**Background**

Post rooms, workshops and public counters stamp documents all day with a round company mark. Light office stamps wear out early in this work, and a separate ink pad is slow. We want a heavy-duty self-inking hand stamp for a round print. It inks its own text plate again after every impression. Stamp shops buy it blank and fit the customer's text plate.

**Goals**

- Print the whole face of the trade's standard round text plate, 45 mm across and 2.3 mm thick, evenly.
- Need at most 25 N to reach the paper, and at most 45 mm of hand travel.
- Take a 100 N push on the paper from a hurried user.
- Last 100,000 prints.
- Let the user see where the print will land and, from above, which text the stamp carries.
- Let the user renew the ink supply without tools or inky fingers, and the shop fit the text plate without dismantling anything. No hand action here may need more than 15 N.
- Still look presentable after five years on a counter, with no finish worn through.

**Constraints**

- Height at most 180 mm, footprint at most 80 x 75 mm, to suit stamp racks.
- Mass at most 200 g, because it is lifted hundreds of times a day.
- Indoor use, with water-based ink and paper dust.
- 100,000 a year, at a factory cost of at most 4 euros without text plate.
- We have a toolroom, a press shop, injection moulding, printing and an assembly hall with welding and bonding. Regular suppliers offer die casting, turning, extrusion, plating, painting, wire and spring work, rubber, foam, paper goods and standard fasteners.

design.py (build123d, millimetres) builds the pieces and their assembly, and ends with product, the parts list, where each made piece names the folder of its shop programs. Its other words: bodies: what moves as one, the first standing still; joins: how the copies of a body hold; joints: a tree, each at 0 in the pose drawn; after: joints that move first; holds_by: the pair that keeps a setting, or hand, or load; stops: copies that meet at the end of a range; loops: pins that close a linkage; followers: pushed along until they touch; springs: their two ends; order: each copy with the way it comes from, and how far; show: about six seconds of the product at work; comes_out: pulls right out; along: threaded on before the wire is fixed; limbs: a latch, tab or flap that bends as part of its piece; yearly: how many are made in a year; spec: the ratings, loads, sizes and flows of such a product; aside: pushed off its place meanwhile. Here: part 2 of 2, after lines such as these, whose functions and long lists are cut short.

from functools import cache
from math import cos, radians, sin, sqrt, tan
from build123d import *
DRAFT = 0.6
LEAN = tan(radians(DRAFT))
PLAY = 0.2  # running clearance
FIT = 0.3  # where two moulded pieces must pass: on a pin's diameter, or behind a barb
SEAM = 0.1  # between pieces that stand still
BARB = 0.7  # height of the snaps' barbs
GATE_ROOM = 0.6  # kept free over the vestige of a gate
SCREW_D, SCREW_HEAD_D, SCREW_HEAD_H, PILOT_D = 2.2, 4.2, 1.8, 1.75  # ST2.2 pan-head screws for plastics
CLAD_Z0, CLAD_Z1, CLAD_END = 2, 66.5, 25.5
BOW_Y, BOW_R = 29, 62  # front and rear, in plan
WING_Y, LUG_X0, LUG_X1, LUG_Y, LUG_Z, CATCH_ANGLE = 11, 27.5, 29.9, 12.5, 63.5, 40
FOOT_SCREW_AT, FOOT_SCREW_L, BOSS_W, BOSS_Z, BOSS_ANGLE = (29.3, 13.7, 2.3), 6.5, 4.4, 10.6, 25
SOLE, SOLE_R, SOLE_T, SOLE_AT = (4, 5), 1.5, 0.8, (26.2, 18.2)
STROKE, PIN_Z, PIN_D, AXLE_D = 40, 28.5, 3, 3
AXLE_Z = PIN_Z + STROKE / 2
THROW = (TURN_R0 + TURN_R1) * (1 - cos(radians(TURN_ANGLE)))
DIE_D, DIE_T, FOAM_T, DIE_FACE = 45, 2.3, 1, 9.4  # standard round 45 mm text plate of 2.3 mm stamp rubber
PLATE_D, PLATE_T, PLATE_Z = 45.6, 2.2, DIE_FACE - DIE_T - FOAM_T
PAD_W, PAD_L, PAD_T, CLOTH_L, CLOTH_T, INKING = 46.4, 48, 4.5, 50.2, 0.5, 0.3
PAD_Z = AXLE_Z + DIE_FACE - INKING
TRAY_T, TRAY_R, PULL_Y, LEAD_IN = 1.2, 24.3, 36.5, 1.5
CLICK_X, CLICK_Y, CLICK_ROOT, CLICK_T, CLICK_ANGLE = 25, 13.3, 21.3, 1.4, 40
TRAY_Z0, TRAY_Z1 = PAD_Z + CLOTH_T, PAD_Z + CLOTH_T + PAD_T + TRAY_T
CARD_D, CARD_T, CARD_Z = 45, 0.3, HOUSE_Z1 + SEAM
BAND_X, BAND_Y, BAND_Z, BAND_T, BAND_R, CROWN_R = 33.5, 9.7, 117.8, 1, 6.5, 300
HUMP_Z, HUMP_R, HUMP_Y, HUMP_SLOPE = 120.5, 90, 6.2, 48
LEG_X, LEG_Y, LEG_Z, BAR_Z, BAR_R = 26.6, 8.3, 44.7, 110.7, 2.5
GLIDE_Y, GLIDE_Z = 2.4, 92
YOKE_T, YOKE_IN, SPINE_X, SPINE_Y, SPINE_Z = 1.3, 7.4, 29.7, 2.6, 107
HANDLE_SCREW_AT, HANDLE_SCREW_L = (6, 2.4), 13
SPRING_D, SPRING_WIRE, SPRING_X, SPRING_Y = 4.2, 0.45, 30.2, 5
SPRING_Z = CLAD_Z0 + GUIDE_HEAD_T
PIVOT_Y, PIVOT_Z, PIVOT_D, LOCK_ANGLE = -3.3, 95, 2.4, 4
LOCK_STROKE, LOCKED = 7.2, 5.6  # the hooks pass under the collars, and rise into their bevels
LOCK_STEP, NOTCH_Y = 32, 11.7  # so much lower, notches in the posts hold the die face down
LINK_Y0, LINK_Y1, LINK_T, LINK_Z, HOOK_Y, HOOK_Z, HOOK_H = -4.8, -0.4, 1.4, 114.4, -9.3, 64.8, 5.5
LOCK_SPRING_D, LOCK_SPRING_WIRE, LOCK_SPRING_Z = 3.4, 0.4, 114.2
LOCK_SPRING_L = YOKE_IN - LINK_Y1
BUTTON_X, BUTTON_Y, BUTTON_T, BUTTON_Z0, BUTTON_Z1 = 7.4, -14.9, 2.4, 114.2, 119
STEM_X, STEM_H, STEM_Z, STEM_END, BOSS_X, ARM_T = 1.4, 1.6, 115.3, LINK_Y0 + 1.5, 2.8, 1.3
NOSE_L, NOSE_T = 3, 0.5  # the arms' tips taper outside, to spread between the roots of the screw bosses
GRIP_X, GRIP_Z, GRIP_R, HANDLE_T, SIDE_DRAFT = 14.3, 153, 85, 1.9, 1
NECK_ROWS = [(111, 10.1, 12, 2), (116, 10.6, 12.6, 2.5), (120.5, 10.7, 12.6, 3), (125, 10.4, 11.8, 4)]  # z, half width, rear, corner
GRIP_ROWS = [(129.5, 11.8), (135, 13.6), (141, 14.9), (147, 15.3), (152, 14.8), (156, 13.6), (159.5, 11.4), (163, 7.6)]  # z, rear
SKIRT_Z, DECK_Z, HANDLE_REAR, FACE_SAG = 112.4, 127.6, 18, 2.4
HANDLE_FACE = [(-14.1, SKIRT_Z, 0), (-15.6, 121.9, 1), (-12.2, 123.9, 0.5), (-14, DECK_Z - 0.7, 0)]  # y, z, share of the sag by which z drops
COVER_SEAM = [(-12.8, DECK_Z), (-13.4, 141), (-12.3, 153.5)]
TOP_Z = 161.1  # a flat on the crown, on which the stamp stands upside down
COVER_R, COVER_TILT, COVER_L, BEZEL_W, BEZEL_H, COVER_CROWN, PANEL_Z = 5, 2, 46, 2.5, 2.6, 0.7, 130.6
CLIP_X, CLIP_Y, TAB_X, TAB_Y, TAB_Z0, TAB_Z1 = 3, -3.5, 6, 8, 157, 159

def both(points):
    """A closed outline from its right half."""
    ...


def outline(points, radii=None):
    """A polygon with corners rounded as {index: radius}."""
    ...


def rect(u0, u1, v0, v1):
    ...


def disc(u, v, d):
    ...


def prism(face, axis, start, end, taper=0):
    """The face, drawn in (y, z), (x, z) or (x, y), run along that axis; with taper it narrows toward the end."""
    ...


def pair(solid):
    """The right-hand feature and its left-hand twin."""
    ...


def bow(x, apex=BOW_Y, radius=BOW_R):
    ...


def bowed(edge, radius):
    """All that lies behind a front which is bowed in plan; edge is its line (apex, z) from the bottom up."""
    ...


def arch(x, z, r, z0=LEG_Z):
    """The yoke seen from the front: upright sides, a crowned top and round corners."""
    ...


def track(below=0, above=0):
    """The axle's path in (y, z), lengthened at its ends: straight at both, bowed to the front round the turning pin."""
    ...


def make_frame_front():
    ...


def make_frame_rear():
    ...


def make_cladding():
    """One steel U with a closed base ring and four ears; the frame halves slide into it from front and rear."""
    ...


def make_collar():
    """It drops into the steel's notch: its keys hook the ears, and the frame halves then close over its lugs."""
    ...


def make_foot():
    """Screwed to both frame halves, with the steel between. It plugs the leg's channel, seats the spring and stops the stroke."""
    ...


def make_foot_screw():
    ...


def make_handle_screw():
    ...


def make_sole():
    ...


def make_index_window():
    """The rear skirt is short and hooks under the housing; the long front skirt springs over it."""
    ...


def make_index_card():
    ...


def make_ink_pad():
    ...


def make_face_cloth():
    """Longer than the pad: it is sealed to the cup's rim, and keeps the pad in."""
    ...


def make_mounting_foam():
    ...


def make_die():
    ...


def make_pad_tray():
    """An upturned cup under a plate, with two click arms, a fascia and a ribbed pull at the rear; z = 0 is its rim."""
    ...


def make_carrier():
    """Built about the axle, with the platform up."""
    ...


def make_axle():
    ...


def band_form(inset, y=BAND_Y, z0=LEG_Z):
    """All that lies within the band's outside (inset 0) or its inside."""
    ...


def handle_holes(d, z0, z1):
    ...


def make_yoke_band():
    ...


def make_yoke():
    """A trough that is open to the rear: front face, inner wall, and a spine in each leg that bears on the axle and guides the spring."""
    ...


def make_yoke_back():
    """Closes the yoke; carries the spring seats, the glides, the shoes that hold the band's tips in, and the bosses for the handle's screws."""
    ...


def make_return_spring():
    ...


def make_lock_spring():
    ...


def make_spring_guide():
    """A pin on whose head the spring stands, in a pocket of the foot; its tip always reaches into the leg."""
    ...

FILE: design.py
# ---------------------------------------------------------------- lock

def make_lock_link():
    """A rocker in the yoke: the button pushes its bar back, and its hooks swing forward under the collars, or into the posts' notches."""
    x0, drop, heel = LEG_X + YOKE_T + PLAY, 3 * tan(radians(CATCH_ANGLE - LOCK_ANGLE)), HOOK_Z - HOOK_H
    hook = [(LINK_Y0, HOOK_Z - drop), (HOOK_Y + 3, HOOK_Z - drop), (HOOK_Y, HOOK_Z), (HOOK_Y + 0.25, heel + 2), (HOOK_Y + 2, heel), (LINK_Y0, heel)]
    with BuildPart() as link:
        add(prism(arch(x0 + LINK_T, LINK_Z, 4.5, heel), "y", LINK_Y0, LINK_Y1))
        add(prism(arch(x0, BAR_Z + YOKE_T + 0.5, 4), "y", LINK_Y0, LINK_Y1), mode=Mode.SUBTRACT)
        add(pair(prism(outline(hook), "x", x0, x0 + LINK_T)))
        add(pair(prism(disc(PIVOT_Y, PIVOT_Z, PIVOT_D), "x", x0, x0 + LINK_T + 2)))
        add(prism(rect(-BOSS_X, BOSS_X, LINK_Z - 1, STEM_Z + STEM_H / 2 + 1.2), "y", LINK_Y0, LINK_Y1))
        add(prism(outline(both([(STEM_X + FIT / 2, STEM_Z + way * (STEM_H + SEAM) / 2) for way in (-1, 1)])), "y", LINK_Y0, STEM_END), mode=Mode.SUBTRACT)
        add(prism(disc(0, LOCK_SPRING_Z, LOCK_SPRING_D - 1), "y", LINK_Y1, LINK_Y1 + 2))
    return link.part

def button_face(gap=0, rise=0, below=0):
    """The button seen from the front, or with gaps its window."""
    x, z0, z1 = BUTTON_X + gap, BUTTON_Z0 - below, BUTTON_Z1 + gap + rise
    with BuildSketch(mode=Mode.PRIVATE) as s:
        with BuildLine():
            Polyline((-x, z1 - 0.3), (-x + 0.3, z0), (x - 0.3, z0), (x, z1 - 0.3))
            ThreePointArc((x, z1 - 0.3), (0, z1), (-x, z1 - 0.3))
        make_face()
        fillet(s.vertices(), 0.5 + gap)
    return s.face()


def make_lock_button():
    """Its stem pushes in a pocket of the link's boss, and two arms snap round that boss."""
    y, catch, x = BUTTON_Y + BUTTON_T, LINK_Y1 + FIT, BOSS_X + SEAM
    tip = catch + 1.8
    arm = [(x, y), (x + ARM_T, y), (x + ARM_T - 0.2, tip - NOSE_L), (x + 0.1 + NOSE_T, tip), (x + 0.1, tip), (x - BARB, catch + 0.4), (x - BARB, catch), (x, catch)]
    with BuildPart(mode=Mode.PRIVATE) as fork:
        add(pair(prism(outline(arm), "z", BUTTON_Z0, BUTTON_Z1)))
        add(prism(rect(-STEM_X, STEM_X, y, STEM_END), "z", BUTTON_Z0, BUTTON_Z1))
        add(prism(rect(-BUTTON_X, BUTTON_X, STEM_Z - STEM_H / 2, STEM_Z + STEM_H / 2), "y", y, catch + 2, DRAFT), mode=Mode.INTERSECT)
    with BuildPart() as button:
        add(prism(button_face(), "y", y, BUTTON_Y - 1))
        add(bowed([(-BUTTON_Y - 0.5, BUTTON_Z0 - 1), (-BUTTON_Y + 0.5, BUTTON_Z1 + 1)], BOW_R), mode=Mode.INTERSECT)
        add(fork.solids())
    return button.part


# ---------------------------------------------------------------- handle

def grip_half(z):
    return bow(z - GRIP_Z, GRIP_X, GRIP_R)


def handle_loft(wall=0):
    """The handle's sides and back, or with wall the room inside; it runs on past the front."""
    rows = NECK_ROWS + [(z, grip_half(z), rear, 5) for z, rear in GRIP_ROWS]
    sections = []
    for z, half, rear, r in rows:
        x0, x1 = (half - wall - (y - COVER_SEAM[0][0]) * tan(radians(SIDE_DRAFT)) for y in (-18, rear))
        face = outline(both([(x0, -18), (x1, rear - wall)]), dict.fromkeys((1, 2), max(r - wall, 1)))
        sections.append(face.moved(Location((0, 0, z))).outer_wire())
    return Solid.make_loft(sections)


def cover_seam():
    """Where cover and handle meet, in (y, z): up the front, round the corner and back over the top."""
    with BuildLine(mode=Mode.PRIVATE) as seam:
        front = ThreePointArc(*COVER_SEAM)
        corner = JernArc(front @ 1, front % 1, COVER_R, COVER_TILT - front.tangent_angle_at(1))
        PolarLine(corner @ 1, HANDLE_REAR - (corner @ 1).X, COVER_TILT, length_mode=LengthMode.HORIZONTAL)
    return seam.wire()


@cache
def behind_face():
    """All that lies behind the skirt, the neck and the cover's seam; skirt and neck are crowned."""
    sections = []
    for x, sag in ((-16, FACE_SAG), (0, 0), (16, FACE_SAG)):
        chin, brow, neck, lip = ((y + sag, z - k * sag) for y, z, k in HANDLE_FACE)
        with BuildLine(mode=Mode.PRIVATE) as line:
            add(cover_seam().edges())
            Polyline(cover_seam() @ 1, (HANDLE_REAR, SKIRT_Z), chin, brow)
            Spline(brow, neck, lip)
            Line(lip, COVER_SEAM[0])
        sections.append(Plane.YZ.offset(x) * line.wire())
    return Solid.make_loft(sections)


def cover_section(s, inside, gap):
    """The cover cut across, s along its seam: bezel, groove and crowned panel, or the recess behind them."""
    seam = cover_seam()
    at, way = seam.position_at(s, PositionMode.LENGTH), seam.tangent_at(s, PositionMode.LENGTH)
    half = grip_half(at.Y) - (at.X - COVER_SEAM[0][0]) * tan(radians(SIDE_DRAFT)) - gap
    x = half - BEZEL_W
    points = [(x + 0.1, -1), (x - 1.6, BEZEL_H - HANDLE_T)] if inside else [(half + 0.5, -0.5), (x, BEZEL_H), (x - 0.4, BEZEL_H - 0.3), (x - 0.8, BEZEL_H + 0.1)]
    u, v = points[-1]
    with BuildLine(mode=Mode.PRIVATE) as section:
        Polyline(*((-u, v) for u, v in reversed(points)), *points)
        ThreePointArc((u, v), (0, v + COVER_CROWN), (-u, v))
    return Plane((0, at.X, at.Y), x_dir=(1, 0, 0), z_dir=(0, -way.X, -way.Y)) * section.wire()


def cover_loft(start, end, count=24, inside=False, gap=0):
    return Solid.make_loft([cover_section(start + (end - start) * i / (count - 1), inside, gap) for i in range(count)])


def handle_saddle():
    """The saddle that sits on the band, the hollow neck with its two pillars, and the holes in its deck; all open downward."""
    x, y = HANDLE_SCREW_AT
    pillar = outline([(x - BOSS_W / 2, y - BOSS_W / 2), (x + BOSS_W, y - BOSS_W / 2), (x + BOSS_W, y + BOSS_W / 2), (x - BOSS_W / 2, y + BOSS_W / 2)], {0: 2, 3: 2})
    neck = prism(outline(both([(8.4, -BAND_Y), (8.4, BAND_Y)]), {0: 1, 1: 3, 2: 3, 3: 1}), "z", BAND_Z - 1, DECK_Z - HANDLE_T, SIDE_DRAFT)
    with BuildPart(mode=Mode.PRIVATE) as saddle:
        add(band_form(0, BAND_Y + 1))
        add(prism(rect(-13, 13, -BAND_Y - PLAY, BAND_Y + PLAY), "z", BAR_Z - 2, HUMP_Z + 1, DRAFT), mode=Mode.INTERSECT)
        for u, way in ((BUTTON_X, -1), (0, 1)):  # grooves that pass over the gates of yoke and yoke back
            add(prism(rect(u - 1.5, u + 1.5, way * BAND_Y, way * (BAND_Y + GATE_ROOM)), "z", BAR_Z - 2, STEM_Z + 2, DRAFT))
        add(neck - pair(prism(pillar, "z", DECK_Z, BAR_Z, DRAFT)))
        add(handle_holes(SCREW_D + PLAY, BAND_Z, DECK_Z + 0.3))
        add(prism(rect(-CLIP_X - PLAY, CLIP_X + PLAY, CLIP_Y - PLAY, CLIP_Y + 3.5), "z", DECK_Z - 3, DECK_Z + 0.3))
    return saddle.part


def above_top():
    return prism(rect(-16, 16, TOP_Z - HANDLE_REAR * LEAN, 170), "y", -HANDLE_REAR, HANDLE_REAR, DRAFT)


@cache
def handle_rooms():
    """The hollow grip, the pocket for the cover's tabs and the button's window; all open toward the front."""
    y0, y1 = COVER_SEAM[0][0], HANDLE_REAR
    room = outline([(-y1, DECK_Z - (y1 + y0) * LEAN), (y1, DECK_Z + (y1 - y0) * LEAN), (y1, TAB_Z0 - 2), (TAB_Y, TAB_Z0 - 0.5), (TAB_Y - 3.4, TAB_Z0 - 0.2), (TAB_Y - 3.5, 160), (-y1, 160)])
    corners = pair(prism(rect(TAB_X + 1.4, 16, TAB_Z0 - 3, TAB_Z1), "y", 0, y1, DRAFT))
    return [handle_loft(HANDLE_T) & (prism(room, "x", -16, 16) + corners),
            prism(rect(-TAB_X - PLAY, TAB_X + PLAY, TAB_Z0 - 2, TAB_Z1 + PLAY), "y", TAB_Y - 4, TAB_Y + PLAY),
            prism(button_face(0.35, 0.5, GATE_ROOM), "y", -17, -8.5, DRAFT)]  # the sill clears the button's gate


def make_handle():
    with BuildPart() as handle:
        add(behind_face())
        add(cover_loft(COVER_L + SEAM, COVER_L + 9, 3, gap=PLAY))  # the bezel runs out in the handle's back
        add(handle_loft(), mode=Mode.INTERSECT)
        add(handle_rooms() + [handle_saddle(), above_top()], mode=Mode.SUBTRACT)
    return handle.part


def make_handle_cover():
    y0, z0 = COVER_SEAM[0][0], DECK_Z + 0.25
    clip = [(y0, z0), (CLIP_Y, z0 - 0.1), (CLIP_Y, DECK_Z + 0.1 - BARB), (CLIP_Y + 0.6, DECK_Z + 0.1 - BARB),
            (CLIP_Y + 2.8, z0 + 0.4), (CLIP_Y + 2.8, z0 + 1.4), (y0 - 1, z0 + 1.6)]
    ribs = outline([(y0 - 2, TAB_Z0 - 9), (TAB_Y, TAB_Z0 - 9), (TAB_Y, TAB_Z1 + 1.7), (y0 - 2, TAB_Z1 + 1)], {3: COVER_R + 2.2})
    with BuildSketch(mode=Mode.PRIVATE) as smile:
        x = grip_half(PANEL_Z) - BEZEL_W - 0.5
        SlotArc(Edge.make_three_point_arc((-x, PANEL_Z + 0.6), (0, PANEL_Z), (x, PANEL_Z + 0.6)), 0.6)
    with BuildPart() as cover:
        add(cover_loft(0, COVER_L))
        add(behind_face(), mode=Mode.SUBTRACT)
        add(bowed([(-y0 + 1.5, z0), (-y0 + 7.5, z0 + 5.5), (-y0 + 7.5, 170)], 32), mode=Mode.INTERSECT)
        add(prism(smile.face(), "y", -18, y0 - 2) - bowed([(-y0 + 3.25, z0), (-y0 + 3.35, z0 + 6)], 38), mode=Mode.SUBTRACT)
        add([cover_loft(5, COVER_L + 1, inside=True), above_top()], mode=Mode.SUBTRACT)
        add(prism(outline(clip), "x", -5, 5) & prism(outline(both([(CLIP_X + 0.15, y0 - 2), (CLIP_X - 0.05, 0)])), "z", DECK_Z - 1, DECK_Z + 3))
        add(pair(prism(rect(TAB_X - 1.2, TAB_X + 0.25, TAB_Z0 - 0.25, TAB_Z1 + 2), "y", y0 - 2, TAB_Y - 2.7, DRAFT) & prism(ribs, "x", 0, 16)))
        add(pair(prism(rect(TAB_X - 1, TAB_X, TAB_Z0, TAB_Z1), "y", TAB_Y - 2.7, TAB_Y)))
    return cover.part

if __name__ == "__main__":
    turn = Rot(0, 0, 180)
    collar, foot, sole, foot_screw = make_collar(), make_foot(), make_sole(), make_foot_screw()
    return_spring, guide, handle_screw = make_return_spring(), make_spring_guide(), make_handle_screw()
    deck = DECK_Z + (HANDLE_SCREW_AT[1] - COVER_SEAM[0][0]) * LEAN
    assembly = Compound(children=[
        Location() * make_frame_rear(),  # Frame rear-1
        Location() * make_frame_front(),  # Frame front-1
        Location() * make_cladding(),  # Cladding-1
        *[place * collar for place in (Location(), turn)],  # Collar
        *[place * foot for place in (Location(), turn)],  # Foot
        *[Pos(u * SOLE_AT[0], v * SOLE_AT[1], 0) * sole for u in (1, -1) for v in (1, -1)],  # Sole
        *[Pos(u * FOOT_SCREW_AT[0], v * FOOT_SCREW_AT[1], FOOT_SCREW_AT[2]) * Rot(180, 0, 0) * foot_screw for u in (1, -1) for v in (1, -1)],  # Foot screw
        *[Pos(u * SPRING_X, SPRING_Y, CLAD_Z0) * guide for u in (1, -1)],  # Spring guide
        *[Pos(u * SPRING_X, SPRING_Y, SPRING_Z) * return_spring for u in (1, -1)],  # Return spring
        Pos(0, 0, CARD_Z) * make_index_card(),  # Index card-1
        Location() * make_index_window(),  # Index window-1
        Pos(0, 0, TRAY_Z0) * make_pad_tray(),  # Pad tray-1
        Pos(0, 0, TRAY_Z0) * make_ink_pad(),  # Ink pad-1
        Pos(0, 0, PAD_Z) * make_face_cloth(),  # Face cloth-1
        Pos(0, 0, AXLE_Z) * make_carrier(),  # Carrier-1
        Pos(0, 0, AXLE_Z + PLATE_Z) * make_mounting_foam(),  # Mounting foam-1
        Pos(0, 0, AXLE_Z + PLATE_Z + FOAM_T) * make_die(),  # Die-1
        Pos(0, 0, AXLE_Z) * make_axle(),  # Axle-1
        Location() * make_yoke(),  # Yoke-1
        Location() * make_yoke_back(),  # Yoke back-1
        Location() * make_yoke_band(),  # Yoke band-1
        Location() * make_lock_link(),  # Lock link-1
        Location() * make_lock_button(),  # Lock button-1
        Pos(0, YOKE_IN, LOCK_SPRING_Z) * Rot(90, 0, 0) * make_lock_spring(),  # Lock spring-1
        Location() * make_handle(),  # Handle-1
        *[Pos(u * HANDLE_SCREW_AT[0], HANDLE_SCREW_AT[1], deck) * handle_screw for u in (1, -1)],  # Handle screw
        Location() * make_handle_cover(),  # Handle cover-1
    ])

BLACK, STEEL = "#26252a plastic", "stainless steel"
MADE = {"Frame rear": ("ABS", BLACK), "Frame front": ("ABS", BLACK), "Cladding": ("stainless steel 304", STEEL), "Collar": ("ABS", BLACK),
        "Foot": ("ABS", BLACK), "Sole": ("rubber", "black rubber"), "Return spring": ("spring steel", "steel"), "Spring guide": ("stainless steel 304", STEEL),
        "Index card": ("card", "white card"), "Index window": ("PC", "clear"), "Pad tray": ("PP", BLACK),
        "Ink pad": ("foam", "black foam"), "Face cloth": ("fabric", "black fabric"), "Carrier": ("ABS", BLACK),
        "Mounting foam": ("foam", "white foam"), "Die": ("rubber", "grey rubber"), "Axle": ("stainless steel 304", STEEL),
        "Yoke": ("acetal (POM)", BLACK), "Yoke back": ("acetal (POM)", BLACK), "Yoke band": ("stainless steel 304", STEEL),
        "Lock link": ("acetal (POM)", BLACK), "Lock button": ("acetal (POM)", BLACK), "Lock spring": ("spring steel", "steel"),
        "Handle": ("ABS", BLACK), "Handle cover": ("ABS", "#0c0b0e plastic")}
SCREWS = {"Foot screw": FOOT_SCREW_L, "Handle screw": HANDLE_SCREW_L}
YOKE = ["Yoke-1", "Yoke back-1", "Yoke band-1", "Handle-1", "Handle screw-1", "Handle screw-2", "Handle cover-1", "Lock spring-1"]
LOCK = ["Lock link-1", "Lock button-1"]
CLICKS = [("right click", 1), ("left click", -1)]
DOWN = [{"press": round(AXLE_Z - p.Y, 2), "shift": round(-p.X, 2)} for p in (track() @ (1 - i / 24) for i in range(25))]  # the axle along its slot

product = {
    "name": "Self-inking stamp, round 45 mm die",
    "yearly": 100000,
    "pieces": {name: {"folder": name.lower().replace(" ", "_"), "material": material, "finish": finish} for name, (material, finish) in MADE.items()}
    | {name: {"bought": f"TAPPING {SCREW_D}x{length}"} for name, length in SCREWS.items()},
    "bodies": {"frame": ["Frame rear-1"],
               "yoke": YOKE,
               "axle": ["Axle-1"],
               "carrier": ["Carrier-1", "Mounting foam-1", "Die-1"],
               "lock": LOCK,
               "tray": ["Pad tray-1", "Ink pad-1", "Face cloth-1"]},
    "joins": [["Frame front-1", "Frame rear-1", "snap"],  # in the roof; the feet's screws tie the halves below
              *(["Index window-1", half, "snap"] for half in ("Frame front-1", "Frame rear-1")),
              *([f"Sole-{i}", f"Foot-{(i + 1) // 2}", "glue"] for i in (1, 2, 3, 4)),
              ["Yoke back-1", "Yoke-1", "weld"],  # ultrasonic, on the lap and the dowels; the 0.2 that melts is not drawn
              ["Handle cover-1", "Handle-1", "snap"], ["Lock button-1", "Lock link-1", "snap"],
              ["Mounting foam-1", "Carrier-1", "glue"], ["Die-1", "Mounting foam-1", "glue"],
              ["Face cloth-1", "Pad tray-1", "weld"],  # polypropylene cloth, heat-sealed to the rim
              ["Face cloth-1", "Ink pad-1", "glue"]],  # bonded in dots, so that ink passes
    "joints": [{"name": "press", "type": "slide", "on": "frame", "moves": "yoke", "at": [0, 0, AXLE_Z], "axis": [0, 0, -1], "range": [0, STROKE]},
               {"name": "shift", "type": "slide", "on": "yoke", "moves": "axle", "at": [0, 0, AXLE_Z], "axis": [0, -1, 0], "range": [0, THROW]},
               {"name": "flip", "type": "hinge", "on": "axle", "moves": "carrier", "at": [0, 0, AXLE_Z], "axis": [1, 0, 0], "range": [0, 180]},
               {"name": "lock", "type": "hinge", "on": "yoke", "moves": "lock", "at": [0, PIVOT_Y, PIVOT_Z], "axis": [-1, 0, 0], "range": [0, LOCK_ANGLE],
                "after": {"press": LOCK_STROKE}, "holds_by": ["Lock link-1", "Collar-1"]},  # once the yoke has risen to LOCKED, in both collars
               {"name": "tray", "type": "slide", "on": "frame", "moves": "tray", "at": [0, 0, TRAY_Z0], "axis": [0, 1, 0], "range": [0, 55],
                "after": {"press": LOCK_STROKE}, "comes_out": True, "holds_by": ["Pad tray-1", "Frame rear-1"]}],
    "limbs": [{"name": name, "of": "Pad tray-1", "box": [[min(u * 22.6, u * 26), CLICK_Y - 1.6, -0.1], [max(u * 22.6, u * 26), CLICK_ROOT - 0.2, PAD_T + TRAY_T + 0.1]],
               "at": [u * (TRAY_R - CLICK_T / 2), CLICK_ROOT, PAD_T], "axis": [0, 0, -u], "range": [0, 4]} for name, u in CLICKS],
    "followers": [{"joint": "shift", "between": ["Axle-1", "Frame rear-1"], "toward": -1},  # no spring: the slot's front edge leads the axle back
                  *({"joint": name, "between": [name, "Frame rear-1"], "toward": -1} for name, u in CLICKS)],
    "loops": [{"type": "slot", "between": ["carrier", "frame"], "at": [0, 0, PIN_Z], "axis": [1, 0, 0], "along": [0, 0, 1]}],  # the turning pins in the cheeks' grooves
    "stops": [{"joint": "press", "at": 0, "between": ["Die-1", "Face cloth-1"]},  # a soft stop, with the slots' ends behind it
              {"joint": "press", "at": STROKE, "between": ["Yoke-1", "Foot-1"]},  # on paper the die stops the stroke just before this
              {"joint": "lock", "at": 0, "between": ["Lock link-1", "Yoke-1"]},
              {"joint": "lock", "at": LOCK_ANGLE, "between": ["Lock link-1", "Yoke back-1"]},
              {"joint": "tray", "at": 0, "between": ["Pad tray-1", "Frame front-1"]}],
    "springs": [*({"copy": f"Return spring-{i}", "from": ["frame", [x, SPRING_Y, SPRING_Z]], "to": ["yoke", [x, SPRING_Y, GLIDE_Z]]} for i, x in ((1, SPRING_X), (2, -SPRING_X))),
                {"copy": "Lock spring-1", "from": ["yoke", [0, YOKE_IN, LOCK_SPRING_Z]], "to": ["lock", [0, YOKE_IN - LOCK_SPRING_L, LOCK_SPRING_Z]]}],
    "order": [{"put": ["Cladding-1"]},
              {"group": "yoke", "steps": [{"put": ["Yoke back-1"]},
                                          {"put": ["Lock spring-1"], "from": [0, -1, 0], "travel": 20},
                                          {"put": ["Lock link-1"], "from": [0, -1, 0], "travel": 20},
                                          {"put": ["Yoke-1"], "from": [0, -1, 0], "travel": 25},
                                          {"put": ["Carrier-1"], "from": [0, 0, -1], "travel": 20},
                                          {"put": ["Mounting foam-1"], "from": [0, 0, 1], "travel": 10},
                                          {"put": ["Axle-1"], "from": [1, 0, 0], "travel": 75},
                                          {"put": ["Yoke band-1"], "from": [0, 0, 1], "travel": 90},
                                          {"put": ["Handle-1"], "from": [0, 0, 1], "travel": 25},
                                          {"put": ["Handle screw-1", "Handle screw-2"], "from": [0, 0, 1], "travel": 50},
                                          {"put": ["Lock button-1", "Handle cover-1"], "from": [0, -1, 0], "travel": 30}]},
              {"put": ["@yoke"], "from": [0, 0, 1], "travel": 50},
              {"put": ["Collar-1"], "path": [[0, 0, 12], [15, 0, 0]]}, {"put": ["Collar-2"], "path": [[0, 0, 12], [-15, 0, 0]]},
              {"put": ["Frame rear-1"], "from": [0, 1, 0], "travel": 50,  # the yoke is held up a little, and then lets the cheeks' grooves down over the turning pins
               "aside": {copy: [0, 0, 5.2] for copy in YOKE + LOCK} | {copy: [0, -2, 5.2] for copy in ("Axle-1", "Carrier-1", "Mounting foam-1")}},
              {"put": ["Frame front-1"], "from": [0, -1, 0], "travel": 45},
              *(step for i in (1, 2) for step in (  # each spring goes in on its guide, through the open end of the channel, and the foot closes it up
                  {"group": f"foot {i}", "steps": [{"put": [f"Foot-{i}"]}, {"put": [f"Spring guide-{i}"], "from": [0, 0, 1], "travel": 15},
                                                   {"put": [f"Return spring-{i}"], "from": [0, 0, 1], "travel": 55}]},
                  {"put": [f"@foot {i}"], "from": [0, 0, -1], "travel": 100})),
              {"put": [f"Foot screw-{i}" for i in (1, 2, 3, 4)], "from": [0, 0, -1], "travel": 12},
              {"put": [f"Sole-{i}" for i in (1, 2, 3, 4)], "from": [0, 0, -1], "travel": 5},
              {"put": ["Die-1"], "path": [[0, 0, 2], [0, 60, 0]]},  # made to order, and stuck on from below with the stamp locked right down
              {"put": ["Index card-1"], "from": [0, 0, 1], "travel": 10},
              {"put": ["Index window-1"], "path": [[0, 0, 17], [0, -60, 0]]},
              {"group": "cartridge", "steps": [{"put": ["Pad tray-1"]}, {"put": ["Ink pad-1"], "from": [0, 0, -1], "travel": 12},
                                               {"put": ["Face cloth-1"], "from": [0, 0, -1], "travel": 8}]},  # then it is dosed with ink
              {"put": ["@cartridge"], "from": [0, 1, 0], "travel": 60}],  # with the stamp locked part-way down
    "spec": {"size": [72, 67, 161], "grams": 170,
             "work": [{"drive": "press", "by": "hand", "out": "flip", "travel": 180}],
             "loads": [{"joint": "press", "newtons": 100}, {"joint": "lock", "newtons": 30}]},
    "show": [*({"move": pose, "seconds": 0.05, "steady": True} for pose in DOWN[1:]),
             {"move": {"lock": LOCK_ANGLE}, "seconds": 0.2}, {"move": {"press": LOCKED + LOCK_STEP + PLAY}, "seconds": 0.3},
             {"move": {"press": STROKE}, "seconds": 0.3}, {"move": {"lock": 0}, "seconds": 0.2},
             *({"move": pose, "seconds": 0.05, "steady": True} for pose in DOWN[-2::-1]),
             {"move": {"press": LOCK_STROKE}, "seconds": 0.3}, {"move": {"lock": LOCK_ANGLE}, "seconds": 0.2}, {"move": {"press": LOCKED}, "seconds": 0.2},
             {"move": {"tray": 40}, "seconds": 0.8}, {"move": {"tray": 0}, "seconds": 0.8},
             {"move": {"press": LOCK_STROKE}, "seconds": 0.2}, {"move": {"lock": 0}, "seconds": 0.2}, {"move": {"press": 0}, "seconds": 0.3}],
}
